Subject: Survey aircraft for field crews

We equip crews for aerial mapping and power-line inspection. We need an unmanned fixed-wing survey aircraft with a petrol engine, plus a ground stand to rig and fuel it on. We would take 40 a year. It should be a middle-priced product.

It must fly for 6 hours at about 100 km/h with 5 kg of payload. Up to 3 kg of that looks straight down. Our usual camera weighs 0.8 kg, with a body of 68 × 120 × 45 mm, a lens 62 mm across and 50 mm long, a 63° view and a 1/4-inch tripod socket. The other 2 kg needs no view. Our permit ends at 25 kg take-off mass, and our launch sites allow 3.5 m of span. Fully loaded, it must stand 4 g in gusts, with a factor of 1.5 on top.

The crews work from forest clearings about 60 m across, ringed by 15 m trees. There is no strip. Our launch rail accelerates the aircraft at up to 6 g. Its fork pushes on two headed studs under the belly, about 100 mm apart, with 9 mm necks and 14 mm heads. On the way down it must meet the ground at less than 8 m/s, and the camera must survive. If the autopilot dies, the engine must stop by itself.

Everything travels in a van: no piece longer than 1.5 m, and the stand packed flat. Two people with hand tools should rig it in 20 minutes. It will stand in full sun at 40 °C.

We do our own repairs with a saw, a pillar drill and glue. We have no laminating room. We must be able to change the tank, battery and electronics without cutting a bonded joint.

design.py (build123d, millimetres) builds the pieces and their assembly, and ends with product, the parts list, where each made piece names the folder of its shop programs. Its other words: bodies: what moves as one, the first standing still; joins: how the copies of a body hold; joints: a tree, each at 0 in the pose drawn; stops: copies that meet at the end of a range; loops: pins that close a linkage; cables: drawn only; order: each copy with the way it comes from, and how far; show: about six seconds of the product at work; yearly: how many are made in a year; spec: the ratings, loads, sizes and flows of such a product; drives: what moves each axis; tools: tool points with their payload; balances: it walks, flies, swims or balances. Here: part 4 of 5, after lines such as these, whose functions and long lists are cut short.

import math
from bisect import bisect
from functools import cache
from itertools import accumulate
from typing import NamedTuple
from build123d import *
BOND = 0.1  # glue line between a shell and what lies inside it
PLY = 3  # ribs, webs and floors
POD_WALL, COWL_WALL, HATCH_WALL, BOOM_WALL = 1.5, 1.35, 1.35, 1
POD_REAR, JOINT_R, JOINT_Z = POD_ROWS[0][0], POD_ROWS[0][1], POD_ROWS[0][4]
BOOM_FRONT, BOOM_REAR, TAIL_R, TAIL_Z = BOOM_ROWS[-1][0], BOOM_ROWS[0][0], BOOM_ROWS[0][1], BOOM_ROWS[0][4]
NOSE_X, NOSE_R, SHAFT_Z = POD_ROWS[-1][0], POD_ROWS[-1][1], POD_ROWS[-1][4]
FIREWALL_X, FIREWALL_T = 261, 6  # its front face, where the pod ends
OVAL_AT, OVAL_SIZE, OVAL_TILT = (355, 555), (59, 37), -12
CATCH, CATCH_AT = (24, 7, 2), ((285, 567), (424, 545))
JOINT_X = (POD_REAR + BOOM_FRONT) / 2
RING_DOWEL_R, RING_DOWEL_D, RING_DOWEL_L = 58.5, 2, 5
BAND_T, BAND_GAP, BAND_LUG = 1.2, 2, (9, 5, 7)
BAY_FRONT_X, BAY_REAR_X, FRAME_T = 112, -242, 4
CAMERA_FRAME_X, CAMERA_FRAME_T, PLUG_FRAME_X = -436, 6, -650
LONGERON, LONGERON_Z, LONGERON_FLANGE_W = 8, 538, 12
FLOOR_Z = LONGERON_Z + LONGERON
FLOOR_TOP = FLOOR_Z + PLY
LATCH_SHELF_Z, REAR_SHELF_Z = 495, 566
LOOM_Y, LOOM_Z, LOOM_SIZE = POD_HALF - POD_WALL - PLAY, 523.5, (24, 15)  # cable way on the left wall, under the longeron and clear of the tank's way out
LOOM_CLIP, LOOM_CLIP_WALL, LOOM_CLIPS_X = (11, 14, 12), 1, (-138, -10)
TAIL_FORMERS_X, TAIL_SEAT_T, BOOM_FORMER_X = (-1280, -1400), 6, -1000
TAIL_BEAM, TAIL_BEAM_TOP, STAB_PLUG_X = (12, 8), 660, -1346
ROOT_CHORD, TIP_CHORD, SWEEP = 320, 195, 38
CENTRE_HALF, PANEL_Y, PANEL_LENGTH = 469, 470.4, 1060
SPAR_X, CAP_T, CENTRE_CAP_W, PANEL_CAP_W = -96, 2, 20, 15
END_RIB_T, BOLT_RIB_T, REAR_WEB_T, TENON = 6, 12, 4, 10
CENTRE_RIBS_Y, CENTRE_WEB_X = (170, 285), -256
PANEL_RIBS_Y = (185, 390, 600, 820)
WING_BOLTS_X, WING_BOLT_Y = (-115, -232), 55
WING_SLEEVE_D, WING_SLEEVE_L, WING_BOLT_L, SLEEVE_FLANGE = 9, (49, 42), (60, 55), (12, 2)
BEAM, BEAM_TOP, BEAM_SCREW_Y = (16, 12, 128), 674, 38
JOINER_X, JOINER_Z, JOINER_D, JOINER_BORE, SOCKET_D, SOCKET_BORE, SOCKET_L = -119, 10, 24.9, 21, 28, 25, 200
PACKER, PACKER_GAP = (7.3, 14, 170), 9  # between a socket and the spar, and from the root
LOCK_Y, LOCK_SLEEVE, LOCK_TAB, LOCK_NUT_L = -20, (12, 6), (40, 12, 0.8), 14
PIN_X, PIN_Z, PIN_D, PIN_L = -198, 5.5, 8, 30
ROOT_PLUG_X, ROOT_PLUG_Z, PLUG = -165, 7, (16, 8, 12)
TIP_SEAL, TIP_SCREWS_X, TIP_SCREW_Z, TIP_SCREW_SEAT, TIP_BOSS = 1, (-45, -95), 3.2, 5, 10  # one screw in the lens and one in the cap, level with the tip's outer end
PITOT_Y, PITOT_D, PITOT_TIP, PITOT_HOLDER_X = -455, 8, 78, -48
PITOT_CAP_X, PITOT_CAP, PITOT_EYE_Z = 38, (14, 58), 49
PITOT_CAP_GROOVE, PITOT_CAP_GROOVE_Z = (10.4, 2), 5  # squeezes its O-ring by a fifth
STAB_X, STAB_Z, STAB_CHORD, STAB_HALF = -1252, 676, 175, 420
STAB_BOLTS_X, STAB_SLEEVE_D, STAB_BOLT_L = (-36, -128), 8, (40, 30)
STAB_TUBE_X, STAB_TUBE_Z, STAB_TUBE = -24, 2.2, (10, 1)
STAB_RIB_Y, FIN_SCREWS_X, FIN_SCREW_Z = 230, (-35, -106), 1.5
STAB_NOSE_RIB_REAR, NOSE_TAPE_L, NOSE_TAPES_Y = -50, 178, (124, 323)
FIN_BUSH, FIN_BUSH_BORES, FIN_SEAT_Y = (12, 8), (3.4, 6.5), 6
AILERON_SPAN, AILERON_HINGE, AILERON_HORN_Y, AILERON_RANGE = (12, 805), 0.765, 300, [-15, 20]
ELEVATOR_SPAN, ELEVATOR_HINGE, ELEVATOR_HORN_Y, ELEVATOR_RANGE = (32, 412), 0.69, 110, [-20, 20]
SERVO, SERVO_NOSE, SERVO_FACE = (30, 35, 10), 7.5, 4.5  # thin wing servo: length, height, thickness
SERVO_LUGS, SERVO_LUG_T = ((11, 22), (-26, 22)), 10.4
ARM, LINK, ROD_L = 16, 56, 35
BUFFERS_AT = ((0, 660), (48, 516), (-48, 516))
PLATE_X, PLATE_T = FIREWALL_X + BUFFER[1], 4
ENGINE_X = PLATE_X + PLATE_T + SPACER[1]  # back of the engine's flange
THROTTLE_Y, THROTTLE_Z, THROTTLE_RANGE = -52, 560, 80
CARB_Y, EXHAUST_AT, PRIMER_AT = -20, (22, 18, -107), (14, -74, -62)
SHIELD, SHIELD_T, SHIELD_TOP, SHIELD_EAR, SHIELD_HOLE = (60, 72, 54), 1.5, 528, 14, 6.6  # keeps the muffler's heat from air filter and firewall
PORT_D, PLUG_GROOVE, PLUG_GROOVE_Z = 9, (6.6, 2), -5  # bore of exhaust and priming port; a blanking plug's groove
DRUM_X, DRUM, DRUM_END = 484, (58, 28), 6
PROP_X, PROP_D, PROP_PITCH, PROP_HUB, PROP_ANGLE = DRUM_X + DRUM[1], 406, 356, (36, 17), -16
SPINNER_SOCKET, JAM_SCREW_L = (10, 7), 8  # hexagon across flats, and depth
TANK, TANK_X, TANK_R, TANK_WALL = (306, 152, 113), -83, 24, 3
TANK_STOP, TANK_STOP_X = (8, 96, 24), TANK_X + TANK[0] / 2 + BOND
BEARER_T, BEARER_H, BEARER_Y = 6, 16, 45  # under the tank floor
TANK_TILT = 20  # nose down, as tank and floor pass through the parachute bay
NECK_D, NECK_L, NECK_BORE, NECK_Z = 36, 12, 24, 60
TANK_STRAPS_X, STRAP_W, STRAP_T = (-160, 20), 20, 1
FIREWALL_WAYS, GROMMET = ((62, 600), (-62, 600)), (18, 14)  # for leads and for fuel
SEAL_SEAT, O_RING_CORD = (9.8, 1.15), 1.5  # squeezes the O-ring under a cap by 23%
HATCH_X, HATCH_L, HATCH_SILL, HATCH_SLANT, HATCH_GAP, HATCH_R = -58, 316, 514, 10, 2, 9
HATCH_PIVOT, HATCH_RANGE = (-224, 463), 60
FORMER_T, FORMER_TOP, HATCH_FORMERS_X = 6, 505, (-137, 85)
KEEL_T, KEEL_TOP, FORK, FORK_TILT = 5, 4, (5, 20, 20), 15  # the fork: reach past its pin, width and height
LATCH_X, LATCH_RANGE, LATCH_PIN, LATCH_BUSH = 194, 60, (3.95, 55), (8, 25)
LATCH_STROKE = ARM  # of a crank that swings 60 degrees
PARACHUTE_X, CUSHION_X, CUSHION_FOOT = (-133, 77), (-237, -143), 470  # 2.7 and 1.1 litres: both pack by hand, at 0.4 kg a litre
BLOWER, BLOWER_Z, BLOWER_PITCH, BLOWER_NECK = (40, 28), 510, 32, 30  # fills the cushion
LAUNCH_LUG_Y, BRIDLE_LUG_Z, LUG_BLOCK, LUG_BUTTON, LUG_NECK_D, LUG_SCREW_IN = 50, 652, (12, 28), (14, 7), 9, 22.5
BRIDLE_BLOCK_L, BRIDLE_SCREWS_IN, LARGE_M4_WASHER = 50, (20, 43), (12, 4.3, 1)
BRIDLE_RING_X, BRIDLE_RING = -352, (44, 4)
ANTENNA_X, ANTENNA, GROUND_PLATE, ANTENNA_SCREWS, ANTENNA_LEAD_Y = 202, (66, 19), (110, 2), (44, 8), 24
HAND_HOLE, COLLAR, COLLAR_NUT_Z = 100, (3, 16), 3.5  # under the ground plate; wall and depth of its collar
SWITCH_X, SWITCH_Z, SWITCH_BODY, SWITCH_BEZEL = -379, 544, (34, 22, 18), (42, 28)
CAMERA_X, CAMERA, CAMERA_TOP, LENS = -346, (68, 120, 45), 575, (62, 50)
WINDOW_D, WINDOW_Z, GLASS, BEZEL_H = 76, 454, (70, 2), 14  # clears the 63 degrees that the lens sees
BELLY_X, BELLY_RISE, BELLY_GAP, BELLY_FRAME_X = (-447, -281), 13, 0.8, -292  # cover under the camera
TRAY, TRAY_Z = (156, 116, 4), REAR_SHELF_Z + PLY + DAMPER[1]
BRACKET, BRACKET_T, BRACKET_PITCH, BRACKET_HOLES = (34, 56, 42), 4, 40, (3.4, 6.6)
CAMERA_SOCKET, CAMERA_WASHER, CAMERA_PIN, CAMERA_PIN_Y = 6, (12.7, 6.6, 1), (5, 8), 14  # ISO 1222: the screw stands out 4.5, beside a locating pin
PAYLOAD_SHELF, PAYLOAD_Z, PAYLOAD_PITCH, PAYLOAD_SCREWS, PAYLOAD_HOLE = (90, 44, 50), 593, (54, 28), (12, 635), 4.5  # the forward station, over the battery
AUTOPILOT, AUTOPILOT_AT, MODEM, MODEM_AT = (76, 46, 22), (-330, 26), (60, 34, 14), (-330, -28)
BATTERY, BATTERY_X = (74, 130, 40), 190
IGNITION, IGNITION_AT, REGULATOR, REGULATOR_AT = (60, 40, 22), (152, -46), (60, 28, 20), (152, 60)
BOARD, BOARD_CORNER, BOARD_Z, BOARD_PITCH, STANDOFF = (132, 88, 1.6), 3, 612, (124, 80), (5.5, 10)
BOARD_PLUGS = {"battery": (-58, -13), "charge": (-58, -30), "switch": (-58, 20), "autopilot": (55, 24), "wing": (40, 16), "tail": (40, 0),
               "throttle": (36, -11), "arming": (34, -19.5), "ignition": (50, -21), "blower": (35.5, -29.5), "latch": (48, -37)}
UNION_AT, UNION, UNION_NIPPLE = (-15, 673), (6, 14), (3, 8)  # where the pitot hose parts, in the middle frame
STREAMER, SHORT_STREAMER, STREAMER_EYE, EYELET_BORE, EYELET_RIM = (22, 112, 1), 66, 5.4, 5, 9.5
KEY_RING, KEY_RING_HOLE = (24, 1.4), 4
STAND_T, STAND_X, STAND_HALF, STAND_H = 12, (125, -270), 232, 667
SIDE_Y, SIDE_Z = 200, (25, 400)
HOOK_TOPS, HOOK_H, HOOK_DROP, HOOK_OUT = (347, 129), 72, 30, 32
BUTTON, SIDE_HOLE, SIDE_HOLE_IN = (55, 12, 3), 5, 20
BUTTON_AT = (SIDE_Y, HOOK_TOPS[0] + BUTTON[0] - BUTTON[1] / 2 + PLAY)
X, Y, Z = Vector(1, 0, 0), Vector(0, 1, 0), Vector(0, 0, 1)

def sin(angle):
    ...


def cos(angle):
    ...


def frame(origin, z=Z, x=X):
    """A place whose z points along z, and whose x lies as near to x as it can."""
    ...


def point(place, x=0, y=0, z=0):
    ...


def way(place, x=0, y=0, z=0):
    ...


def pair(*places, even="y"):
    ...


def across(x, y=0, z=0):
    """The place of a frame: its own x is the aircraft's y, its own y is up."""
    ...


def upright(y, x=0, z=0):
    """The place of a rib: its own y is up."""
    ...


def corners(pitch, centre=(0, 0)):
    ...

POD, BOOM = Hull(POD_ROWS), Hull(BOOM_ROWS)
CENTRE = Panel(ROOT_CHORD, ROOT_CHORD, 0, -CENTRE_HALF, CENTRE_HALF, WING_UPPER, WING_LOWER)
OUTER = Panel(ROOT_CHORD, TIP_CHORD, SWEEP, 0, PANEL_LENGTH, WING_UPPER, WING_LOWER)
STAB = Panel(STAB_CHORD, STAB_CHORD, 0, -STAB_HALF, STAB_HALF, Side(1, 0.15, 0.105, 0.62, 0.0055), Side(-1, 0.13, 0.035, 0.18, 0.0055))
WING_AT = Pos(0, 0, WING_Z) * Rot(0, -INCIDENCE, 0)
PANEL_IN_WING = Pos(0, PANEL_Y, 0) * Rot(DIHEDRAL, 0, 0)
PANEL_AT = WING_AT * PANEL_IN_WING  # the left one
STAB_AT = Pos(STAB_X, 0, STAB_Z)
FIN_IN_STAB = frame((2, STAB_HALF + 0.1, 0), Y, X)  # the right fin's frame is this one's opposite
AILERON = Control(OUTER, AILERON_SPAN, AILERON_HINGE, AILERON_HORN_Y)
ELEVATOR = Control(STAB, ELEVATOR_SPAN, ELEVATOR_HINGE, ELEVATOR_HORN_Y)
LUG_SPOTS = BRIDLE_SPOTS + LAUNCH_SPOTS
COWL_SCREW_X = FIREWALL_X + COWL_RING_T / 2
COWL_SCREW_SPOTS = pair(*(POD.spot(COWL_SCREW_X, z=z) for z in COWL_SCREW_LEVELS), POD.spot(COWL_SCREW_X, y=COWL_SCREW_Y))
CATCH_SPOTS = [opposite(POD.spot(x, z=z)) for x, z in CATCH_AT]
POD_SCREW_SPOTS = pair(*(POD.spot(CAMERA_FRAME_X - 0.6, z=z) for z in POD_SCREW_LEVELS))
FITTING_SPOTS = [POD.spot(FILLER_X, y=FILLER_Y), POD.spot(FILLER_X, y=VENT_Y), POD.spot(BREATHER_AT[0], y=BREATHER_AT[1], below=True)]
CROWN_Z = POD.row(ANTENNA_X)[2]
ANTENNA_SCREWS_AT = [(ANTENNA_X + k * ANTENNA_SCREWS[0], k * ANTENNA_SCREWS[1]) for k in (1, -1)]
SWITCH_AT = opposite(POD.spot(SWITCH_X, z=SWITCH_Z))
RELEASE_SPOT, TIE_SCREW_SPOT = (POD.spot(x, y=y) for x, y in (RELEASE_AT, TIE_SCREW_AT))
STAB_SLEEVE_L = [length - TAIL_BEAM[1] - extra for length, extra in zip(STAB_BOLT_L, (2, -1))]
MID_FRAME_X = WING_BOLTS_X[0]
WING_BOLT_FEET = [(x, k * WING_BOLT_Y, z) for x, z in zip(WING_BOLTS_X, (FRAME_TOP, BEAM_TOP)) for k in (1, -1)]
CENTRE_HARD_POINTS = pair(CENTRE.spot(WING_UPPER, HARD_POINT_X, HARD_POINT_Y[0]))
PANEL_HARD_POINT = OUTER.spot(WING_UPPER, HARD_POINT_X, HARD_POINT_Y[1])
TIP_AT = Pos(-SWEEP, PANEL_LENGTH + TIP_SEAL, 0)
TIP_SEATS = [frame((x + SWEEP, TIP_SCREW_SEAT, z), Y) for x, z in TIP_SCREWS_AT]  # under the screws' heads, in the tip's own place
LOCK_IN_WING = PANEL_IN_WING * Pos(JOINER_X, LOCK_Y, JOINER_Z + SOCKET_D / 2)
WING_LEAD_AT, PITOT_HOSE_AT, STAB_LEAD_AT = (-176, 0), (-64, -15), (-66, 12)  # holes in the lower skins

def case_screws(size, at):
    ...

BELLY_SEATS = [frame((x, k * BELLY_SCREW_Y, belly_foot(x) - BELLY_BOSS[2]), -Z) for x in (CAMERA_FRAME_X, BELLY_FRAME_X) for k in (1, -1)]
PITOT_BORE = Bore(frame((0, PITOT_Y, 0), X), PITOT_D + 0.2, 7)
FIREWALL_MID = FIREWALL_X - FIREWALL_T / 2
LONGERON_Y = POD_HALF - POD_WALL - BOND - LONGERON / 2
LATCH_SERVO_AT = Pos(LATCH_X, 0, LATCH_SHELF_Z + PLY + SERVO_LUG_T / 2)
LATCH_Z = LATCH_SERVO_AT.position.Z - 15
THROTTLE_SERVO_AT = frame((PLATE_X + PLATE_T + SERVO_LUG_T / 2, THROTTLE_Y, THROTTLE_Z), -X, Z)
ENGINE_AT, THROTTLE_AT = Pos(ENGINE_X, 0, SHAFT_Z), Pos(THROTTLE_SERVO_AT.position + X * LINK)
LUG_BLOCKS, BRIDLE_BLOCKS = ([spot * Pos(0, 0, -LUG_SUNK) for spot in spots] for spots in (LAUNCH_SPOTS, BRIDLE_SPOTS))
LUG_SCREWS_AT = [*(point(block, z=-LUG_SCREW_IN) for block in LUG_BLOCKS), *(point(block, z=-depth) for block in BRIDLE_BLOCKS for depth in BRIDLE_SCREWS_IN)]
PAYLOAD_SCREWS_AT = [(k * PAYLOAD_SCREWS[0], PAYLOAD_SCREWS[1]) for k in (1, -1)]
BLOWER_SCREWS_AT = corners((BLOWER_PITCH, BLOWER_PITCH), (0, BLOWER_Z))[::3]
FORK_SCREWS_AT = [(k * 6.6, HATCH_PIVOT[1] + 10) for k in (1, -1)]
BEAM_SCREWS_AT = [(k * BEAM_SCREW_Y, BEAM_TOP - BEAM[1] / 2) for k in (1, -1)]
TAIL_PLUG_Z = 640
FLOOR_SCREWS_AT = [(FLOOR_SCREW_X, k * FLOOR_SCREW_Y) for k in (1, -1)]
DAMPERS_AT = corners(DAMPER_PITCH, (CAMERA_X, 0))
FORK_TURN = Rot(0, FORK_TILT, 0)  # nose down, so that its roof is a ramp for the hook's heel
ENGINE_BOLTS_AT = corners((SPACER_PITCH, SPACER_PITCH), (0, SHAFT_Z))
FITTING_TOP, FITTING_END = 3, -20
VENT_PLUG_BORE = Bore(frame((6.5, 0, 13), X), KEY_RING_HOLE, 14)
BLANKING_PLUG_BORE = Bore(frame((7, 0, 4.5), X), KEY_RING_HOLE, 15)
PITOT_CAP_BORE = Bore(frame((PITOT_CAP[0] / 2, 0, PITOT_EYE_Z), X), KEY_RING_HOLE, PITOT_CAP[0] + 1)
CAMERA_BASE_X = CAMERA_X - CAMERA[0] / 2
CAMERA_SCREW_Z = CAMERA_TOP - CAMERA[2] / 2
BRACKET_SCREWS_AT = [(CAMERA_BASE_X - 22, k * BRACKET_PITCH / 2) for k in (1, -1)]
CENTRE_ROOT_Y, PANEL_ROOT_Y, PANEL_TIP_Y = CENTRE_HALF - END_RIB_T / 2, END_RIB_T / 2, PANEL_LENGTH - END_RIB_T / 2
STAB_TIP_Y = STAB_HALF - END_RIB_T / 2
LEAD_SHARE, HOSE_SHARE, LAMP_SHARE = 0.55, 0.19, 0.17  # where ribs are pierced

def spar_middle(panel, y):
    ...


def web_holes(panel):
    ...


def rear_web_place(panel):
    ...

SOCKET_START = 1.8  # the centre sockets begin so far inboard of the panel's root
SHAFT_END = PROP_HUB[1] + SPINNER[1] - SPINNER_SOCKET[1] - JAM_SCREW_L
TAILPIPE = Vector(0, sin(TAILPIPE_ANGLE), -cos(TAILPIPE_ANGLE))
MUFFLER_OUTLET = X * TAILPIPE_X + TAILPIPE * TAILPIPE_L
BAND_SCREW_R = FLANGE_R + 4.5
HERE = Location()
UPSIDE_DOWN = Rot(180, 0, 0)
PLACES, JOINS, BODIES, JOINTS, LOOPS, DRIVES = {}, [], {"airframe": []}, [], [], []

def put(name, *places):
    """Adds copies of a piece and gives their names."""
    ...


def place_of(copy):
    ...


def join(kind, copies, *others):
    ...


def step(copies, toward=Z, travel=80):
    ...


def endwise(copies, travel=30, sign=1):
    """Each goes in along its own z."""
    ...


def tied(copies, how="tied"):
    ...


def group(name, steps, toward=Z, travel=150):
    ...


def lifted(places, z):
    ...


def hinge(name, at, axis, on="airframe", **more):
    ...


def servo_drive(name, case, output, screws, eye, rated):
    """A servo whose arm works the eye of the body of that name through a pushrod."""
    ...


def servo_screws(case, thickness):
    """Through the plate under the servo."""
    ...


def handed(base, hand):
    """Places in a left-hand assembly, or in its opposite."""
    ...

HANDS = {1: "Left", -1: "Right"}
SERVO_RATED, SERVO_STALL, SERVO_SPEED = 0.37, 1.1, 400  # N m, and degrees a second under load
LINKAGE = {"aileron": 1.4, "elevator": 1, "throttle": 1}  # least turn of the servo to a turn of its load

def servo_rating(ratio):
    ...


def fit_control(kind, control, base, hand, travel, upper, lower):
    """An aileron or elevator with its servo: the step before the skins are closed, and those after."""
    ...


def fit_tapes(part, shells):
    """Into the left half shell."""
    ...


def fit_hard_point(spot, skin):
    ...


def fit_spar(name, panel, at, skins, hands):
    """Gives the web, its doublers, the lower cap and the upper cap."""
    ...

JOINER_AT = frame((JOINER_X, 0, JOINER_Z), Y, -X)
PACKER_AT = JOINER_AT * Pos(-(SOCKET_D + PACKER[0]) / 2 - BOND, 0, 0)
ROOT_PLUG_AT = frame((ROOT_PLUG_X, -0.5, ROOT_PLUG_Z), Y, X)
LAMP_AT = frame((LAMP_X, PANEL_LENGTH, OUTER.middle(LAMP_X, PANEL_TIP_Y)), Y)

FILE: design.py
def centre_section():
    at, up = handed(WING_AT, 1), way(WING_AT, z=1)
    lower, upper, tape = put("Centre lower skin", WING_AT), put("Centre upper skin", WING_AT), put("Centre edge tape", WING_AT)
    web, doublers, low_cap, top_cap = fit_spar("Centre", CENTRE, at, lower + upper, [handed(WING_AT, k) for k in HANDS])
    rear = put("Centre rear web", at(rear_web_place(CENTRE)))
    bolt_ribs = put("Bolt rib", *(at(upright(k * WING_BOLT_Y)) for k in HANDS))
    ribs = put("Centre rib", *(at(upright(k * y)) for y in CENTRE_RIBS_Y for k in HANDS))
    roots = put("Centre root rib", *(at(upright(k * CENTRE_ROOT_Y)) for k in HANDS))
    sockets = put("Centre socket", *pair(PANEL_AT * JOINER_AT * Pos(0, 0, -SOCKET_START - SOCKET_L), even="x"))
    packers = put("Socket packer", *pair(PANEL_AT * PACKER_AT * Pos(0, 0, -PACKER_GAP - PACKER[2]), even="x"))
    outlets = put("Socket", *pair(PANEL_AT * ROOT_PLUG_AT))
    locks = put("Lock sleeve", *pair(at(LOCK_IN_WING)))
    holder, pitot = put("Pitot holder", at(across(PITOT_HOLDER_X, PITOT_Y))), put("Pitot tube", at(PITOT_BORE.place))
    cap = put("Pitot cap", at(PITOT_BORE.place * Pos(0, 0, PITOT_CAP_X)))
    cap_ring = put("Pitot cap ring", place_of(cap[0]) * Pos(0, 0, PITOT_CAP_GROOVE_Z))
    sleeves = [*put("Front wing sleeve", *map(Pos, WING_BOLT_FEET[:2])), *put("Rear wing sleeve", *map(Pos, WING_BOLT_FEET[2:]))]
    join("glue", lower + upper, bolt_ribs, ribs, roots, rear, tape)
    join("glue", lower, upper)
    join("glue", web, bolt_ribs, ribs, roots, packers)
    for k in (0, 1):
        join("glue", [roots[k]], [sockets[k], outlets[k]])
        join("glue", [sockets[k]], [ribs[2 + k], packers[k]])
        join("glue", [bolt_ribs[k]], sleeves[k::2])
    join("glue", locks, upper)
    join("glue", holder, roots[1:], pitot)
    join("snap", cap_ring, cap)
    join("press", cap_ring, pitot)
    backing = [part for spot in CENTRE_HARD_POINTS for part in fit_hard_point(at(spot), upper)]
    return [step(lower), step(low_cap, up), step(web, up), step(packers + doublers, up), step(rear, up), step(bolt_ribs + ribs, up), step(top_cap, up), step(roots[:1], Y), step(roots[1:], -Y),
            *endwise(sockets, SOCKET_L + 20), *endwise(outlets), step(holder, up), *group("centre top", [step(upper), *backing], up),
            *endwise(sleeves, 70), *endwise(locks), step(tape, X, 30), *endwise(pitot, 70), *group("pitot cap", [step(cap), *tied(cap_ring, "opened")], way(place_of(cap[0]), z=1), 70)]


def outer_panel(hand):
    at, side = handed(PANEL_AT, hand), HANDS[hand]
    up, out = way(at(), z=1), way(at(), y=hand)
    lower, upper = put(f"{side} lower skin", at()), put(f"{side} upper skin", at())
    tape = put(f"{side} edge tape", at(Rot(0, 0, math.degrees(math.atan2(SWEEP, PANEL_LENGTH)))))
    cap, lens = (put(f"{side} tip {name}", at(TIP_AT)) for name in ("cap", "lens"))
    seal, tip_screws = put("Tip seal", at(upright(PANEL_LENGTH + TIP_SEAL / 2), "z")), put("Tip screw", *(at(TIP_AT * seat) for seat in TIP_SEATS))
    web, doublers, low_cap, top_cap = fit_spar("Panel", OUTER, at, lower + upper, [at])
    rear = put("Panel rear web", at(rear_web_place(OUTER), "z"))
    ribs = [put(f"{name} rib", at(upright(y), "z"))[0] for name, y in zip(("Socket", "Servo", "Middle", "Outer"), PANEL_RIBS_Y)]
    root, tip = put("Panel root rib", at(upright(PANEL_ROOT_Y), "z")), put("Tip rib", at(upright(PANEL_TIP_Y), "z"))
    socket, joiner = put("Panel socket", at(JOINER_AT)), put("Joiner", at(JOINER_AT * Pos(0, 0, -SOCKET_L), "x"))
    barrel, packer = put("Joiner nut", at(JOINER_AT * Pos(0, 0, LOCK_Y), "x")), put("Socket packer", at(PACKER_AT * Pos(0, 0, PACKER_GAP), "x"))
    pin, plug = put("Incidence pin", at(frame((PIN_X, -PIN_L / 2, PIN_Z), Y))), put("Root plug", at(ROOT_PLUG_AT))
    lamp = put("Position light", at(LAMP_AT))
    rim, control = fit_control("aileron", AILERON, PANEL_AT, hand, AILERON_RANGE, upper, lower)
    join("glue", lower + upper, ribs, root, tip, rear, tape)
    join("glue", lower, upper)
    join("glue", web, ribs, root, tip, packer)
    join("glue", root, socket, pin, plug)
    join("glue", socket, joiner, ribs[:1], packer)
    join("glue", barrel, joiner)
    join("glue", cap, lens)
    join("glue", seal, tip)
    join("press", lamp, seal)
    steps = [step(lower), rim, step(low_cap, up), step(web, up), step(packer + doublers, up), step(rear, up), step(ribs, up), step(top_cap, up), step(root, -out), step(tip, out),
             step(socket, -out, SOCKET_L + 20), step(joiner, -out, SOCKET_L + 20), step(barrel, -out, SOCKET_L), step(pin + plug, -out, 30),
             *group(f"{side} panel top", [step(upper), *fit_hard_point(at(PANEL_HARD_POINT), upper)], up),
             step(seal, out, 20), step(lamp, out, 20), *group(f"{side} tip", [step(cap), step(lens, X, 40)], out, 40), *endwise(tip_screws), step(tape, X, 30), *control]
    lock = at(PANEL_IN_WING.inverse() * LOCK_IN_WING * Pos(0, 0, LOCK_SLEEVE[1]))
    return [*group(f"{side} panel", steps, out, SOCKET_L + 30), *endwise(put("Lock tab", lock) + put("M5 x 20 screw", lock * Pos(0, 0, LOCK_TAB[2])))]


def stabilizer():
    lower, upper = put("Stabilizer lower skin", STAB_AT), put("Stabilizer upper skin", STAB_AT)
    spar = put("Stabilizer spar", STAB_AT * frame((STAB_TUBE_X, 0.5 - STAB_HALF, STAB_TUBE_Z), Y))
    middle, noses = put("Stabilizer centre rib", STAB_AT * upright(0)), put("Stabilizer nose rib", *(STAB_AT * upright(k * (BOLT_RIB_T + BOND)) for k in HANDS))
    tapes = put("Nose tape", *pair(*(STAB_AT * Pos(0, y, 0) for y in NOSE_TAPES_Y)))
    ribs, tips = (put(name, *(STAB_AT * upright(k * y) for k in HANDS)) for name, y in (("Stabilizer rib", STAB_RIB_Y), ("Stabilizer tip rib", STAB_TIP_Y)))
    webs = put("Stabilizer rear web", *pair(STAB_AT * rear_web_place(STAB), even="z"))
    sleeves = [put(f"{end} tail sleeve", Pos(STAB_X + x, 0, TAIL_BEAM_TOP))[0] for end, x in zip(("Front", "Rear"), STAB_BOLTS_X)]
    join("glue", lower + upper, middle, noses, ribs, tips, webs, tapes)
    join("glue", lower, upper)
    join("glue", spar, middle, noses, ribs, tips)
    join("glue", middle, noses, sleeves)
    rims, controls = zip(*(fit_control("elevator", ELEVATOR, STAB_AT, hand, ELEVATOR_RANGE, upper, lower) for hand in HANDS))
    ladder = [step(spar), step(middle, Y, STAB_HALF + 20), *(step([rib], Y * k, STAB_HALF) for copies in (noses, ribs, tips) for rib, k in zip(copies, HANDS))]
    steps = [step(lower), *rims, step(tapes), *group("stabilizer ribs", ladder), step(webs), step(upper), *endwise(sleeves, 45), *controls[0], *controls[1]]
    for hand, side in HANDS.items():
        at = handed(STAB_AT, hand)
        feet = [at(frame((x, STAB_HALF, FIN_SCREW_Z), Y)) for x in FIN_SCREWS_X]
        blade, bushes = put(f"{side} fin", at(FIN_IN_STAB)), put("Fin bush", *feet)
        join("glue", blade, bushes)
        steps += [*group(f"{side} fin", [step(blade), *endwise(bushes)], Y * hand, 30), *endwise(put("Fin screw", *lifted(feet, FIN_SEAT_Y)))]
    return steps


POD_RING_AT = frame((JOINT_X, 0, JOINT_Z), X, Z)
STAB_PLUG_AT = across(STAB_PLUG_X, 0, TAIL_BEAM_TOP + PLUG[1] / 2)


def boom():
    shells = put("Left boom shell", HERE) + put("Right boom shell", HERE)
    ring, former = put("Boom ring", frame(POD_RING_AT.position, -X, Z)), put("Boom former", across(BOOM_FORMER_X))
    front, rear = (put(f"{end} tail former", across(x)) for end, x in zip(("Front", "Rear"), TAIL_FORMERS_X))
    beam, cap = put("Tail beam", Pos(STAB_X, 0, TAIL_BEAM_TOP)), put("Tail cap", frame((BOOM_REAR - BOND, 0, TAIL_Z), -X))
    socket, plug = put("Socket", STAB_PLUG_AT), put("Plug", STAB_PLUG_AT)
    join("glue", shells, ring, former, front, rear, cap)
    join("glue", shells[:1], shells[1:])
    join("glue", beam, front, rear, socket)
    join("press", plug, socket)
    return [step(shells[:1]), fit_tapes("Boom", shells), *group("tail seat", [step(beam), step(front, X, 20), step(rear, -X, 20), step(socket, Z, 20)], -Y),
            step(ring + former, -Y, 150), step(shells[1:], -Y, 150), step(cap, -X, 20), *endwise(plug, 10), *group("stabilizer", stabilizer(), Z, 60),
            *endwise([put(f"{end} tail bolt", Pos(STAB_X + x, 0, TAIL_BEAM_TOP + length))[0] for end, x, length in zip(("Front", "Rear"), STAB_BOLTS_X, STAB_SLEEVE_L)], 50)]


SHAFT_AT = across(PROP_X, 0, SHAFT_Z) * Rot(0, 0, PROP_ANGLE)
BLANKING_PLUGS_AT = [ENGINE_AT * frame(Vector(EXHAUST_AT) + MUFFLER_OUTLET, TAILPIPE), ENGINE_AT * frame(PRIMER_AT, -Y)]


def power_plant():
    engine, shaft = put("Engine", ENGINE_AT), put("Crankshaft", SHAFT_AT)
    idle = Rot(0, THROTTLE_RANGE / 2, 0)
    lever = BODIES["throttle"] = put("Throttle lever", THROTTLE_AT * idle)
    stator, rotor = put("Generator stator", across(DRUM_X, 0, SHAFT_Z)), put("Generator rotor", SHAFT_AT * Pos(0, 0, -DRUM[1]))
    muffler = put("Muffler", ENGINE_AT * Pos(EXHAUST_AT)) + put("Gland nut", ENGINE_AT * across(*EXHAUST_AT))
    air = put("Air filter", across(ENGINE_X - 25, CARB_Y, THROTTLE_Z))
    plate, shield = put("Engine plate", across(PLATE_X)), put("Heat shield", Pos(PLATE_X + PLATE_T, 0, SHIELD_TOP) * Rot(0, 0, 180))
    spacers = put("Engine spacer", *(across(PLATE_X + PLATE_T, y, z) for y, z in ENGINE_BOLTS_AT))
    bolts = put("Engine bolt", *(frame((PLATE_X, y, z), -X) for y, z in ENGINE_BOLTS_AT))
    hinge("throttle", THROTTLE_AT.position, -Y, range=[0, THROTTLE_RANGE])
    drive = servo_drive("throttle", THROTTLE_SERVO_AT, Pos(THROTTLE_SERVO_AT.position) * idle,
                        [THROTTLE_SERVO_AT * Pos(x, y, SERVO_LUG_T / 2 + PLATE_T) for x, y in SERVO_LUGS], point(THROTTLE_AT * idle, z=-ARM), servo_rating(LINKAGE["throttle"]))
    BODIES["propeller"] = shaft + rotor
    hinge("propeller", SHAFT_AT.position, X)
    DRIVES.append({"joint": "propeller", "by": engine + shaft, "rated": 3, "peak": 3.5, "speed": 48000})
    join("glue", engine, stator)  # retaining compound for 230 C
    join("clamp", engine, air)
    return [step(engine + shaft + lever), step(stator, X), step(rotor, X), step(muffler, -X, 30), step(air, -X, 20), step(spacers, -X, 20),
            *group("engine plate", [step(plate), step(shield, X), *drive.mounting(X)], -X, 40), *endwise(bolts, 90), *drive.linking(Z * -8, Y * -30)]


def hatch():
    shells = put("Hatch shell", HERE, Pos(2 * HATCH_X, 0, 0) * Rot(0, 0, 180))
    rear, front = (put(f"Hatch {end} former", across(x)) for end, x in zip(("rear", "front"), HATCH_FORMERS_X))
    keel = put("Hatch keel", upright(0, *HATCH_PIVOT))
    pack = put("Parachute", across(PARACHUTE_X[0]))
    BODIES["hatch"] = shells + rear + front + keel + pack
    join("glue", shells[:1], shells[1:])
    join("glue", shells, rear, front)
    join("glue", keel, rear, front, shells)
    join("rests", pack, shells)
    return [step(shells[:1]), *group("hatch ribs", [step(keel), step(rear + front, Z, 20)], -Y), step(shells[1:], -Y, 150), step(pack)]


def fit_case(name, size, at, level, thickness):
    """Stands on a shelf whose underside lies at that level."""
    return endwise(put(name, Pos(*at, level + thickness)) + put("M3 x 8 screw", *(frame((x, y, level), -Z) for x, y in case_screws(size, at))))


def latch(front_frame):
    """Gives the steps that mount it, those that lock the hatch, and the shelf."""
    bush, shelf = put("Latch bush", across(BAY_FRONT_X + FRAME_T / 2, 0, LATCH_Z)), put("Latch shelf", Pos(0, 0, LATCH_SHELF_Z))
    output = LATCH_SERVO_AT * Rot(0, LATCH_RANGE / 2, 0)
    crank = point(output, z=-ARM)
    eye = Vector(crank.X - math.sqrt(LINK**2 - (crank.Z - LATCH_Z) ** 2), 0, LATCH_Z)
    pin = BODIES["latch"] = put("Latch pin", frame(eye, X, -Z))
    JOINTS.append({"name": "latch", "type": "slide", "on": "airframe", "moves": "latch", "at": eye, "axis": X, "range": [0, LATCH_STROKE]})
    drive = servo_drive("latch", LATCH_SERVO_AT, output, servo_screws(LATCH_SERVO_AT, PLY), eye,
                        {"rated": round(1000 * SERVO_RATED / ARM), "peak": int(1000 * SERVO_STALL / ARM), "speed": round(math.radians(SERVO_SPEED) * ARM)})
    join("glue", front_frame, bush, shelf)
    cases = [*fit_case("Ignition", IGNITION, IGNITION_AT, LATCH_SHELF_Z, PLY), *fit_case("Regulator", REGULATOR, REGULATOR_AT, LATCH_SHELF_Z, PLY)]
    return [step(bush, X, 30), *group("latch shelf", [step(shelf), *drive.mounting(Z), *cases], X, 30)], [{"put": pin, "path": [X * 40, Y * -100]}, *drive.linking(Z * -8, Y * -100)], shelf


def washed(name, places, washer="Large M4 washer", thick=LARGE_M4_WASHER[2]):
    """Screws or nuts, each on its washer."""
    return endwise(put(washer, *places) + put(name, *lifted(places, thick)), 20)


def equipment_tray():
    tray, bracket = put("Equipment tray", Pos(0, 0, TRAY_Z)), put("Camera bracket", Pos(CAMERA_BASE_X, 0, TRAY_Z))
    screws = put("M3 x 16 screw", *(Pos(x, y, TRAY_Z + TRAY[2]) for x, y in BRACKET_SCREWS_AT))
    nuts = put("M3 nut", *(frame((x, y, TRAY_Z - BRACKET_T), -Z) for x, y in BRACKET_SCREWS_AT))
    pin, camera = put("Camera pin", across(CAMERA_BASE_X - BRACKET_T, CAMERA_PIN_Y, CAMERA_SCREW_Z)), put("Camera", Pos(CAMERA_X, 0, CAMERA_TOP))
    join("glue", pin, bracket)
    return [step(tray), *fit_case("Autopilot", AUTOPILOT, AUTOPILOT_AT, TRAY_Z, TRAY[2]), *fit_case("Modem", MODEM, MODEM_AT, TRAY_Z, TRAY[2]),
            step(bracket, -Z), *endwise(screws + nuts + pin, 20), step(camera, X),
            *washed("Camera screw", [frame((CAMERA_BASE_X - BRACKET_T, 0, CAMERA_SCREW_Z), -X)], "Camera washer", CAMERA_WASHER[2])]


def fit_dampers():
    steps = []
    for x, y in DAMPERS_AT:
        foot = Pos(x, y, REAR_SHELF_Z + PLY)
        steps.append(step(put("Damper plate", foot, Pos(x, y, TRAY_Z) * UPSIDE_DOWN) + put("Damper", foot * Pos(0, 0, 2)), Z, 20))
    return steps + washed("M4 nut", [frame((x, y, REAR_SHELF_Z), -Z) for x, y in DAMPERS_AT])


def fit_wing_beam():
    """Takes the rear wing bolts."""
    beam = put("Wing beam", Pos(BAY_REAR_X + (FRAME_T + BEAM[0]) / 2, 0, BEAM_TOP))
    return [step(beam, X, 20), *washed("M4 x 20 screw", [frame((BAY_REAR_X - FRAME_T / 2, y, z), -X) for y, z in BEAM_SCREWS_AT])], beam


BOARD_AT = across(BAY_FRONT_X + FRAME_T / 2 + STANDOFF[1], 0, BOARD_Z)
STOPPER_AT = across(TANK_X + TANK[0] / 2 + NECK_L, 0, FLOOR_TOP + NECK_Z)
WING_PLUG_AT, TAIL_PLUG_AT = across(WING_BOLTS_X[1], 0, BEAM_TOP + PLUG[1] / 2), frame((PLUG_FRAME_X - 4, 0, TAIL_PLUG_Z), -X, Y)
BLOWER_AT = frame((BAY_REAR_X - FRAME_T / 2, 0, BLOWER_Z), -X, -Y)


def firewall_steps(wall):
    ring, grommets = put("Cowl ring", across(COWL_SCREW_X)), put("Grommet", *(across(FIREWALL_MID, y, z) for y, z in FIREWALL_WAYS))
    blocks = put("Lug block", *LUG_BLOCKS) + put("Bridle block", *BRIDLE_BLOCKS)
    shelf = put("Payload shelf", Pos(FIREWALL_X - FIREWALL_T, 0, PAYLOAD_Z) * UPSIDE_DOWN)
    shelf_screws = put("M4 x 20 screw", *(frame((FIREWALL_X - FIREWALL_T - BRACKET_T, y, z), -X) for y, z in PAYLOAD_SCREWS_AT))
    steps = [step(wall), step(ring, X, 20), step(blocks, -X, 20), *washed("M4 x 16 screw", [across(FIREWALL_X, p.Y, p.Z) for p in LUG_SCREWS_AT]), step(grommets, X, 20),
             step(shelf, -X, 20), *endwise(shelf_screws), *washed("M4 nut", [across(FIREWALL_X, y, z) for y, z in PAYLOAD_SCREWS_AT])]
    for y, z in BUFFERS_AT:
        plates, rubber = put("Mount plate", across(FIREWALL_X, y, z), frame((PLATE_X, y, z), -X)), put("Mount rubber", across(FIREWALL_X + 2, y, z))
        behind = frame((FIREWALL_X - FIREWALL_T, y, z), -X)
        steps += [step(plates + rubber, X, 30), *endwise(put("Large washer", behind) + put("M6 nut", behind * Pos(0, 0, 1.6)), 20)]
    join("glue", wall, ring, blocks)
    join("snap", grommets, wall)
    return steps


def through_bay(name, steps, pivot, angle, *path):
    """A group that swings nose down about the pivot and leaves through the parachute bay, with the latch drawn back."""
    return [{"group": name, "steps": steps}, {"put": [f"@{name}"], "turn": {"at": Vector(pivot[0], 0, pivot[1]), "axis": Y, "angle": angle}, "path": path}]


def fit_bay():
    """Tank, floor, cushion and hatch go in from below, past the bonded frames, and come out of the finished pod the same way."""
    tank, stopper = put("Fuel tank", Pos(TANK_X, 0, FLOOR_TOP)), put("Tank stopper", STOPPER_AT)
    tank_floor, bearers = put("Tank floor", Pos(0, 0, FLOOR_Z)), put("Floor bearer", *(upright(k * BEARER_Y, 0, FLOOR_Z) for k in HANDS))
    tank_stop, cushion = put("Tank stop", Pos(TANK_STOP_X, 0, FLOOR_TOP)), put("Landing cushion", across(CUSHION_X[0]))
    straps = put("Tank strap", *(across(x, 0, FLOOR_TOP) for x in TANK_STRAPS_X))  # they close on top of the tank, through the wing's saddle
    join("glue", tank_floor, bearers, tank_stop, cushion)
    join("glue", bearers, tank_stop)
    join("press", stopper, tank)  # its own screw swells it behind the neck
    join("glue", straps, tank_floor)
    join("tie", straps, tank)
    nose_down = lambda angle: Vector(cos(angle), 0, -sin(angle))
    return [*through_bay("tank", [step(tank), step(stopper, X, 25)], (TANK_X - TANK[0] / 2 + TANK_R, FLOOR_TOP + TANK_R), TANK_TILT, Z * -55, Vector(23, 0, -35), Z * -120),
            *through_bay("tank floor", [step(tank_floor), step(bearers, -Z, 40), step(tank_stop, Z, 30)], (BAY_REAR_X, 500), TANK_TILT, Z * -30, nose_down(TANK_TILT) * 60, Z * -70),
            *washed("M4 x 16 screw", [frame((x, y, FLOOR_Z), -Z) for x, y in FLOOR_SCREWS_AT]), *tied(straps, "wound"), {"put": cushion, "path": [X * 32, Z * -100]},
            *through_bay("hatch", hatch(), HATCH_PIVOT, HATCH_RANGE / 2, nose_down(HATCH_RANGE / 2) * 30, Z * -80)]


def chassis():
    """Gives the steps, those that lock the hatch, and the copies that the pod's shells are bonded to."""
    battery_floor, ledge = put("Battery floor", Pos(0, 0, FLOOR_Z)), put("Floor ledge", Pos(0, 0, FLOOR_TOP))
    front, middle, rear = (put(f"{name} frame", across(x)) for name, x in (("Bay front", BAY_FRONT_X), ("Middle", MID_FRAME_X), ("Bay rear", BAY_REAR_X)))
    wall, camera_frame = put("Firewall", across(FIREWALL_MID)), put("Camera frame", across(CAMERA_FRAME_X))
    longerons = put("Longeron", *pair(Pos(FIREWALL_X, LONGERON_Y, LONGERON_Z + LONGERON / 2)))
    flanges = put("Longeron flange", *pair(Pos(BAY_FRONT_X - FRAME_T / 2, LONGERON_Y - (LONGERON_FLANGE_W - LONGERON) / 2 - BOND, FLOOR_Z)))
    rear_shelf, union = put("Rear shelf", Pos(0, 0, REAR_SHELF_Z)), put("Hose union", across(MID_FRAME_X, *UNION_AT))
    blower = put("Blower", BLOWER_AT) + put("M3 x 8 screw", *(across(BAY_REAR_X + FRAME_T / 2, y, z) for y, z in BLOWER_SCREWS_AT))
    posts = [BOARD_AT * Pos(x, y) for x, y in corners(BOARD_PITCH)]
    board = [*put("Standoff", *lifted(posts, -STANDOFF[1])), *put("M3 x 8 screw", *(post * Pos(0, 0, -STANDOFF[1] - FRAME_T) * UPSIDE_DOWN for post in posts)),
             *put("Power board", BOARD_AT), *put("Board screw", *lifted(posts, BOARD[2]))]
    battery, battery_strap = put("Battery", Pos(BATTERY_X, 0, FLOOR_TOP)), put("Battery strap", upright(0, BATTERY_X, FLOOR_TOP))
    pivot = Vector(HATCH_PIVOT[0], 0, HATCH_PIVOT[1])
    fork, fork_screws = put("Hinge fork", Pos(pivot) * FORK_TURN), put("M3 x 12 screw", *(frame((BAY_REAR_X - FRAME_T / 2, y, z), -X) for y, z in FORK_SCREWS_AT))
    pivot_screw = put("M4 x 20 screw", frame(pivot + Y * FORK[1] / 2, Y))
    socket = put("Socket", WING_PLUG_AT)
    rear_beam_steps, rear_beam = fit_wing_beam()
    latch_steps, locking, latch_shelf = latch(front)
    # Past its range the hatch unhooks, falls away and draws the bag off the parachute by its lanyard
    hinge("hatch", pivot, Y, range=[0, HATCH_RANGE], after={"latch": LATCH_STROKE}, holds_by=["Latch pin-1", "Hatch front former-1"])
    join("glue", ledge, front, flanges)
    JOINS.extend([flange, longeron, "glue"] for flange, longeron in zip(flanges, longerons))
    join("glue", front + wall, battery_floor, longerons)
    join("glue", wall, latch_shelf)
    join("glue", rear, longerons, rear_shelf)
    join("glue", rear_shelf, camera_frame)
    join("glue", socket, rear_beam)
    join("glue", middle, longerons, union)
    join("glue", battery_strap, battery_floor)
    join("tie", battery_strap, battery)
    steps = [step(front), *endwise(board, 25), *latch_steps, step(battery_floor, X, 20), step(battery), *tied(battery_strap, "wound"), *group("firewall", firewall_steps(wall), X, 40),
             step(longerons[:1], Y, 20), *group("middle frame", [step(middle), step(union, X)], -Y, 20), step(longerons[1:], -Y, 20), step(flanges, Z, 20), step(ledge, -X, 20),
             *group("rear frame", [step(rear), *rear_beam_steps, step(fork, X, 30), *endwise(fork_screws + blower), step(socket, Z, 20)], -X, 60), *endwise(pivot_screw),
             *group("rear shelf", [step(rear_shelf), *fit_dampers()], -X, 20), step(camera_frame, -X, 20), *group("tray", equipment_tray()),
             *endwise(put("M4 nut", *(Pos(x, y, TRAY_Z + TRAY[2]) for x, y in DAMPERS_AT)), 12)]
    return steps, locking, front + middle + rear + wall + camera_frame + longerons

def pod():
    inside, locking, frames = chassis()
    left, right = put("Left pod shell", HERE), put("Right pod shell", HERE)
    plug_frame, socket = put("Plug frame", across(PLUG_FRAME_X)), put("Socket", TAIL_PLUG_AT)
    ring, dowel_pin = put("Pod ring", POD_RING_AT), put("Ring dowel", POD_RING_AT * Pos(RING_DOWEL_R, 0, -RING_DOWEL_L / 2))
    fittings = put("Fuel fitting", *FITTING_SPOTS)
    caps = [put(name, spot * Pos(0, 0, FITTING_TOP) * Rot(0, 0, 90))[0] for name, spot in zip(("Filler cap", "Vent plug", "Vent plug"), FITTING_SPOTS)]
    seals = put("Cap seal", *lifted(FITTING_SPOTS, FITTING_TOP - SEAL_SEAT[1] / 2))
    collar = put("Antenna collar", Pos(ANTENNA_X, 0, CROWN_Z))
    collar_nuts = put("M3 nut", *(frame((x, y, CROWN_Z - COLLAR_NUT_Z), -Z) for x, y in ANTENNA_SCREWS_AT))
    belly_frame, belly = put("Belly frame", across(BELLY_FRAME_X)), put("Belly cover", HERE)
    plate, antenna = put("Ground plate", Pos(ANTENNA_X, 0, CROWN_Z)), put("Antenna", Pos(ANTENNA_X, 0, CROWN_Z + GROUND_PLATE[1]))
    bezel, glass = put("Window bezel", Pos(CAMERA_X, 0, WINDOW_Z)), put("Window glass", Pos(CAMERA_X, 0, WINDOW_Z + 4))
    release = put("Release plate", HERE) + put("Release hook", RELEASE_SPOT * Pos(0, 0, BOND) * Rot(90, 0, 0))
    switch, clips = put("Master switch", SWITCH_AT), put("Loom clip", *(across(x, LOOM_Y, LOOM_Z) for x in LOOM_CLIPS_X))
    tie = put("M3 x 8 screw", TIE_SCREW_SPOT) + put("M3 nut", TIE_SCREW_SPOT * Pos(0, 0, -POD_WALL - 0.2) * UPSIDE_DOWN)  # the camera's lead is tied to it
    join("glue", left, right)
    join("glue", left + right, frames[:-2], plug_frame, belly_frame, ring, collar)
    join("glue", left, frames[-2:-1], fittings[:1], clips)
    join("glue", right, frames[-1:], fittings[1:], release)
    join("snap", switch, right)
    for first, second in ((plug_frame, socket), (ring, dowel_pin), (collar, collar_nuts), (plate, antenna), (belly, bezel), (bezel, glass)):
        join("glue", first, second)
    outside = [*put("Lug button", *LUG_SPOTS), *put("M5 x 20 screw", *lifted(LUG_SPOTS, LUG_BUTTON[1])), *put("M3 x 8 screw", *POD_SCREW_SPOTS), *fittings, *seals, *caps, *switch,
               *plate, *put("M3 x 10 screw", *(Pos(x, y, CROWN_Z + GROUND_PLATE[1]) for x, y in ANTENNA_SCREWS_AT)), *antenna]
    steps = [*inside, step(left, Y, 150), step(clips, -Y, 20), fit_tapes(("Front", "Rear"), left + right), *group("plug frame", [step(plug_frame), step(socket, -X, 20)], -Y),
             step(ring + belly_frame, -Y, 150), *fit_bay(), *locking, *group("right shell", [step(right), *endwise(tie, 12)], -Y, 150),
             step(dowel_pin, -X, 10), *group("collar", [step(collar), *endwise(collar_nuts)], Z, 30), *endwise(outside), step(release[:1]), step(release[1:], way(RELEASE_SPOT, z=1), 20),
             *group("belly cover", [step(belly), step(bezel, -Z, 20), step(glass, -Z, 20)], -Z, 40), *endwise(put("Belly screw", *BELLY_SEATS)), *group("power plant", power_plant(), X, 60),
             *endwise(put("M6 nut", *(across(PLATE_X + PLATE_T + SHIELD_T * (z < SHIELD_TOP), y, z) for y, z in BUFFERS_AT)), 16)]
    shells, nose = put("Left cowl shell", HERE) + put("Right cowl shell", HERE), put("Nose ring", across(NOSE_X + BOND, 0, SHAFT_Z))
    blades, spinner, plug = put("Propeller", SHAFT_AT), put("Spinner nut", SHAFT_AT * Pos(0, 0, PROP_HUB[1])), put("Blanking plug", *BLANKING_PLUGS_AT)
    jam = put("Jam screw", SHAFT_AT * Pos(0, 0, SHAFT_END + JAM_SCREW_L))  # bears on the shaft's end and locks the spinner nut
    BODIES["propeller"] += blades + spinner + jam
    join("glue", shells, nose)
    join("glue", shells[:1], shells[1:])
    plugging = []
    for stem, o_ring_copy, port in zip(plug, put("Plug ring", *lifted(BLANKING_PLUGS_AT, PLUG_GROOVE_Z)), ("Muffler-1", "Engine-1")):
        join("snap", [o_ring_copy], [stem])
        join("press", [o_ring_copy], [port])
        plugging += group(stem, [step([stem]), *tied([o_ring_copy], "opened")], way(place_of(stem), z=1), 30)
    catches = [*put("Cowl catch", *(spot * Rot(0, 0, OVAL_TILT) for spot in CATCH_SPOTS)), *put("M3 x 8 screw", *lifted(CATCH_SPOTS, CATCH[2])),
               *put("M3 nut", *(spot * Pos(0, 0, -COWL_WALL - 0.06) * UPSIDE_DOWN for spot in CATCH_SPOTS))]
    return [*steps, *group("cowl", [step(shells[:1]), fit_tapes("Cowl", shells), step(nose, -Y), step(shells[1:], -Y, 150), *endwise(catches, 12)], X, 330), *endwise(put("M3 x 8 screw", *COWL_SCREW_SPOTS)), *plugging,
            *endwise(blades + spinner + jam, 50)]


def stand():
    """Gives the steps and the pads."""
    ends, sides = put("Stand end", *map(across, STAND_X)), put("Stand side", *(upright(k * SIDE_Y, sum(STAND_X) / 2) for k in HANDS))
    pads = put("Cradle pad", *pair(*map(across, STAND_X), even="z"))
    faces = [across(x + out * (STAND_T + BUTTON[2]) / 2, *BUTTON_AT) for x, out in zip(STAND_X, (1, -1))]
    buttons = put("Stand button", *pair(*faces, even="z"))
    screws = put("Button screw", *pair(*(frame(face.position + X * out * BUTTON[2] / 2, X * out) for face, out in zip(faces, (1, -1)))))
    for k in (0, 1):
        join("glue", [ends[k]], pads[k::2])
    lift = HOOK_DROP + 1
    return [step(ends[:1]), {"put": sides, "path": [[0, 0, lift], [-70, 0, 0]]}, {"put": ends[1:], "path": [[0, 0, -lift], [-70, 0, 0]]}, step(pads, X, 20),
            step(buttons[::2], X, 10), step(buttons[1::2], -X, 10), *endwise(screws)], pads


def flag(name, holder, bore, reach, toward):
    """Marks what comes off before flight: a streamer on a ring through the holder's cross hole. The ring reaches one way, and the streamer runs on toward another."""
    eye = place_of(holder) * Pos(0, 0, bore.place.position.Z)
    along = way(eye, x=1)
    reach, toward = (way(frame(eye.position, along, direction), x=1) for direction in (reach, toward))
    centre = eye.position + reach * (KEY_RING[0] / 2 - KEY_RING_HOLE / 2 + KEY_RING[1] / 2 + 0.15)
    hole = centre + reach * KEY_RING[0] / 2 + toward * (EYELET_BORE - KEY_RING[1] - 0.2) / 2
    ring, cloth = put("Key ring", frame(centre, reach.cross(along), reach)), put(name, frame(hole, along, along.cross(toward)))
    eyelet = put("Eyelet", place_of(cloth[0]))
    join("linked", ring, [holder], eyelet)
    join("crimp", eyelet, cloth)
    return [*group(cloth[0], [step(cloth), step(eyelet, along, 5)], along, 20), *tied(ring, "threaded")]


BRIDLE_RING_AT = POD.spot(BRIDLE_RING_X, y=0) * Pos(0, 0, BRIDLE_RING[1] / 2)


def whole():
    base, pads = stand()
    steps = [*group("stand", base), *group("pod", pod(), Z, 260)]
    join("rests", ["Left pod shell-1"], pads[:2])
    join("rests", ["Right pod shell-1"], pads[2:])
    wing_plug, tail_plug, band = put("Plug", WING_PLUG_AT), put("Plug", TAIL_PLUG_AT), put("Boom band", POD_RING_AT, POD_RING_AT * Rot(0, 0, 180))
    band_screws = put("M3 x 12 screw", *(place_of(half) * frame((BAND_SCREW_R, BAND_GAP / 2 + BAND_LUG[1], 0), Y) for half in band))
    join("press", wing_plug, ["Socket-1"])  # the plugs latch in their sockets
    join("press", tail_plug, ["Socket-2"])
    join("clamp", band, ["Pod ring-1", "Boom ring-1"])
    steps += [*endwise(wing_plug + tail_plug, 10), *group("centre section", centre_section(), Z, 80)]
    for end, length, feet in zip(("Front", "Rear"), WING_SLEEVE_L, (WING_BOLT_FEET[:2], WING_BOLT_FEET[2:])):
        steps += endwise(put(f"{end} wing bolt", *lifted(map(Pos, feet), length)), 80)
    steps += [*outer_panel(1), *outer_panel(-1), *group("boom", boom(), -X, 60), step(band[:1], -Y), step(band[1:], Y), *endwise(band_screws)]
    return steps + [*endwise(put("Bridle ring", BRIDLE_RING_AT)), *flag("Streamer", "Pitot cap-1", PITOT_CAP_BORE, -Z, (0.12, 0, -1)),
                    *flag("Short streamer", "Vent plug-1", VENT_PLUG_BORE, (-1, 0, 0.6), (-1, 0, 0.9)), *flag("Short streamer", "Vent plug-2", VENT_PLUG_BORE, -Z, (-0.15, 0, -1)),
                    *flag("Short streamer", "Blanking plug-1", BLANKING_PLUG_BORE, (0, 0.35, -1), (-0.15, -0.1, -1)),
                    *flag("Short streamer", "Blanking plug-2", BLANKING_PLUG_BORE, (0, -0.8, -0.6), (0, -0.3, -0.95))]


ORDER = whole()




def cable(d, finish, *points, start=None, end=None, in_hatch=()):
    """start and end: the way in which it runs there; in_hatch: its last points, which move with the hatch."""
    through = [*(["airframe", Vector(p)] for p in points), *(["hatch", Vector(p)] for p in in_hatch)]
    for entry, direction in ((through[0], start), (through[-1], end)):
        entry += [Vector(direction).normalized()] if direction is not None else []
    return {"d": d, "finish": finish, "through": through}


def from_board(name, d, finish, *points, end):
    plug = point(BOARD_AT, *BOARD_PLUGS[name], BOARD[2])
    return cable(d, finish, plug, plug + X * 5, *points, start=X, end=end)


def down_from_board(name, d, finish, x, y, *points, end):
    """Down through the battery floor at x and y."""
    plug = point(BOARD_AT, *BOARD_PLUGS[name], BOARD[2])
    return from_board(name, d, finish, (x - 1, plug.Y + (y - plug.Y) / 5, plug.Z - 14), *points, end=end)


LOOM_PLACES = {"wing": (-7.6, 3.8), "tail": (-3.4, 3.8), "autopilot": (-7.6, -0.4), "switch": (-3.4, -0.4),
               "blower": (-8.4, -4), "arming": (-5.7, -4), "antenna": (-2.8, -4)}  # of each lead, from the wall and from the loom's level


def loom(name, d, x, y, *points, end):
    """From the board down through the battery floor at x and y, and back along the left wall, under the longeron."""
    return down_from_board(name, d, "black rubber", x, y, *along_wall(name, x, y), *points, end=end)


def along_wall(name, x, y):
    wall_y, z = LOOM_Y + LOOM_PLACES[name][0], LOOM_Z + LOOM_PLACES[name][1]
    return [(x, y, FLOOR_TOP + 6), (x - 3, y + (wall_y - y) / 4, z + 15), (x - 11, wall_y - (wall_y - y) / 5, z + 3),
            *((at, wall_y, z) for at in (BAY_FRONT_X + FRAME_T, 100, 40, *LOOM_CLIPS_X[::-1], -225, -243))]


def through_firewall(k, dy, dz):
    y, z = FIREWALL_WAYS[k]
    return [(FIREWALL_MID + dx, y + dy, z + dz) for dx in (-5, 5)]


def case_socket(size, at, level, side, y=0):
    return Vector(at[0] + side * (size[0] / 2 - 1.5), at[1] + y, level + size[2] / 2)


def autopilot_socket(side, y):
    return case_socket(AUTOPILOT, AUTOPILOT_AT, TRAY_Z + TRAY[2], side, y)


def shelf_socket(size, at, y):
    return case_socket(size, at, LATCH_SHELF_Z + PLY, 1, y)


def rib_hole(panel, y, share):
    x = panel.x(share, y)
    return Vector(x, y, panel.middle(x, y))


def pod_leads():
    ignition = lambda y: shelf_socket(IGNITION, IGNITION_AT, y)
    regulator = lambda y: shelf_socket(REGULATOR, REGULATOR_AT, y)
    rocker = lambda y, z: point(SWITCH_AT, SWITCH_BODY[0] / 2 - 0.5, y, z)
    return [
        from_board("battery", 4, "red rubber", (148, -56, 604), (164, -52, 603), (174, -50, FLOOR_TOP + BATTERY[2]), end=-Z),
        down_from_board("charge", 3, "red rubber", 142, -58, (142, -54, 548), (152, -38, 535), (180, 0, 533), (212, 26, 531), (220, 44, 520), (204, 55, 509), regulator(-5), end=-X),
        down_from_board("ignition", 3, "black rubber", 146, 42, (146, 40, 552), (147, 36, 540), (156, 18, 531), (175, -14, 527), (206, -40, 529), (216, -53, 520), (203, -56, 509), ignition(-10), end=-X),
        down_from_board("latch", 2.5, "black rubber", 142, 42, (142, 41, 545), (143, 36, 518), (154, 33, 507), point(LATCH_SERVO_AT, SERVO_NOSE - SERVO[0], 33, 2), end=X),
        from_board("throttle", 2.5, "black rubber", (180, 42, 606), (230, 56, 606), *through_firewall(0, -3, 4), (284, 56, 598), (294, 40, 576), (290, 8, 558),
                   point(THROTTLE_SERVO_AT, -8, SERVO_FACE + SERVO[1], -1), end=-Y),
        cable(4, "black rubber", regulator(5), (205, 67, 508), (228, 70, 516), (239, 71, 545), (237, 69, 584), (242, 66, 598), *through_firewall(0, 3, 3), (330, 64, 603),
              (420, 48, 616), (466, 24, 622), (DRUM_X, 18, SHAFT_Z + 10), start=X, end=X),
        cable(2.5, "grey rubber", ignition(2), (205, -42, 510), (228, -20, 514), (240, 25, 525), (243, 46, 548), (241, 52, 582), (245, 56, 594), *through_firewall(0, -4, -2),
              (340, 56, 610), (420, 30, 642), (456, 6, 650), point(ENGINE_AT, 117, 0, 23), start=X, end=-Z),
        cable(5, "stainless steel", ignition(10), (200, -32, 510), (218, -8, 514), (233, 34, 522), (240, 56, 542), (235, 60, 576), (240, 62, 591), *through_firewall(0, 2, -3.5),
              (300, 66, 582), (345, 62, 528), (382, 44, 490), point(ENGINE_AT, 37, 5.5, -129), start=X, end=-Y),
        loom("blower", 2.5, 138, 46.5, (-254, 77, 518), (-259, 62, 513), (-258, 40, BLOWER_Z), point(BLOWER_AT, -BLOWER[0] / 2, 0, BLOWER[1] / 2), end=-Y),
        loom("arming", 2.5, 141, 50, (-262, 76, 522), (-272, 48, 535), (-280, 16, 540), (-292, -40, 547), (-320, -72, 549), rocker(5, -14), end=-X),
        loom("autopilot", 4, 144, 54.5, (-254, 78, 526), (-259, 62, 541), (-259, 54, 562), (-259, 50, 584), (-269, 36, 598), autopilot_socket(1, 2), end=-X),
        from_board("switch", 4, "black rubber", (146, -44, 634), (152, 0, 622), (150, 46, 598), *along_wall("switch", 146, 59), (-266, 79, 526), (-279, 50, 531), (-286, 18, 534), (-296, -40, 539), (-322, -76, 541),
                   rocker(-3, -10), end=-X),
        loom("wing", 4, 144, 63.5, (-254, 79, 532), (-259, 70, 545), (-259, 63.5, 562), (-260, 62, 604), (-272, 36, 650), (-266, 8, 674), point(WING_PLUG_AT, z=-PLUG[2]), end=X),
        loom("tail", 4, 145, 68, (-300, 82, 532), (-380, 70, 540), (CAMERA_FRAME_X, 52, 546), (-560, 18, 606), (-615, 2, 638), point(TAIL_PLUG_AT, z=-PLUG[2]), end=-X),
        cable(3, "black rubber", (ANTENNA_X, ANTENNA_LEAD_Y, CROWN_Z + GROUND_PLATE[1]), (ANTENNA_X, ANTENNA_LEAD_Y, 672), (180, 52, 640), (148, 74, 596), *along_wall("antenna", 140, 73),
              (-259, 87, 524), (-264, 80, 542), (-258, 73, 562), (-259, 70, 588), (-270, 50, 601), autopilot_socket(1, 12), start=-Z, end=-X),
        cable(3, "black rubber", autopilot_socket(-1, -10), (-382, 12, 599), (-391, -6, 598), (-380, -26, 595), case_socket(MODEM, MODEM_AT, TRAY_Z + TRAY[2], -1), start=-X, end=X),
        cable(2.5, "black rubber", autopilot_socket(-1, 4), (-382, 28, 602), (-392, 14, 612), (-382, 3, 608), (-376, 2, 592), (-376, 2, CAMERA_TOP), start=-X, end=-Z),
        # From the pod to the stabilizer's socket, with a loop that lets the boom be held back for plugging
        cable(3, "black rubber", point(TAIL_PLUG_AT, z=PLUG[2]), (-720, 6, 642), (-770, 22, 632), (-790, 26, 604), (-765, 18, 582), (-742, 2, 602), (-764, -14, 632), (-860, -8, 636), (BOOM_FORMER_X, 0, 632),
              (TAIL_FORMERS_X[0] + 10, 0, 638), (TAIL_FORMERS_X[0] - 10, 0, 638), (-1340, 8, 638), (-1366, 13, 644), (-1372, 11, 657), point(STAB_PLUG_AT, 3, 0, -PLUG[2]), start=-X, end=X),
    ]


def wing_leads(hand):
    """Those of the centre section and the stabilizer have a loop, so that each is plugged in while it is held 80 above its seat."""
    wing, at, stab = handed(WING_AT, hand), handed(PANEL_AT, hand), handed(STAB_AT, hand)
    on = lambda base, *points: [base(Pos(p)).position for p in points]
    out, side = way(at(), y=hand), lambda *points: [(x, y * hand, z) for x, y, z in points]
    plug, servo = point(ROOT_PLUG_AT, z=PLUG[2]), lambda control: point(control.servo, -15, SERVO_FACE, 2.5)
    crossing = min(web_holes(OUTER), key=lambda y: abs(y - 960))
    web = Vector(SPAR_X, crossing, spar_middle(OUTER, crossing))
    return [
        cable(3, "black rubber", point(WING_PLUG_AT, 2 * hand, 0, PLUG[2]), *side((-206, 8, 677), (-196, 36, 671), (-172, 52, 668), (-146, 46, 668), (-137, 24, 670), (-148, 7, 674), (-167, 4, 678)),
              *on(wing, (WING_LEAD_AT[0] - 1, 3, -10), (WING_LEAD_AT[0], 14, 5), *(rib_hole(CENTRE, y, LEAD_SHARE) for y in (WING_BOLT_Y - 12, WING_BOLT_Y + 12, *CENTRE_RIBS_Y))),
              *on(at, (ROOT_PLUG_X, -40, ROOT_PLUG_Z), point(ROOT_PLUG_AT, z=-PLUG[2])), start=X, end=out),
        cable(2.5, "black rubber", *on(at, plug - X * 3, rib_hole(OUTER, PANEL_RIBS_Y[0], LEAD_SHARE) - X * 2, servo(AILERON) - Y * 40 + Z, servo(AILERON)), start=out, end=out),
        cable(1.5, "black rubber", *on(at, plug + X * 3, *(rib_hole(OUTER, y, LEAD_SHARE) + X * 2 + Z * 3 for y in PANEL_RIBS_Y[:2]), *(rib_hole(OUTER, y, LEAD_SHARE) for y in PANEL_RIBS_Y[2:]),
              web + (-30, -24, 0), web - X * 5, web + X * 5, web + (42, 20, 0), web + (14, 48, 0), point(LAMP_AT, z=-20), point(LAMP_AT, z=-4)), start=out, end=out),  # with slack to draw the lamp out
        cable(2.5, "black rubber", point(STAB_PLUG_AT, 3 * hand, 0, PLUG[2]), *side((-1322, 7, 663), (-1304, 15, 654), (-1294, 17, 640), (-1304, 15, 627), (-1324, 14, 628), (-1330, 17, 642), (-1321, 14, 656)),
              *on(stab, (*STAB_LEAD_AT, -10), (*STAB_LEAD_AT, -4), (STAB_LEAD_AT[0] - 2, 24, 4), servo(ELEVATOR) - Y * 45, servo(ELEVATOR)), start=X, end=Y * hand),
    ]
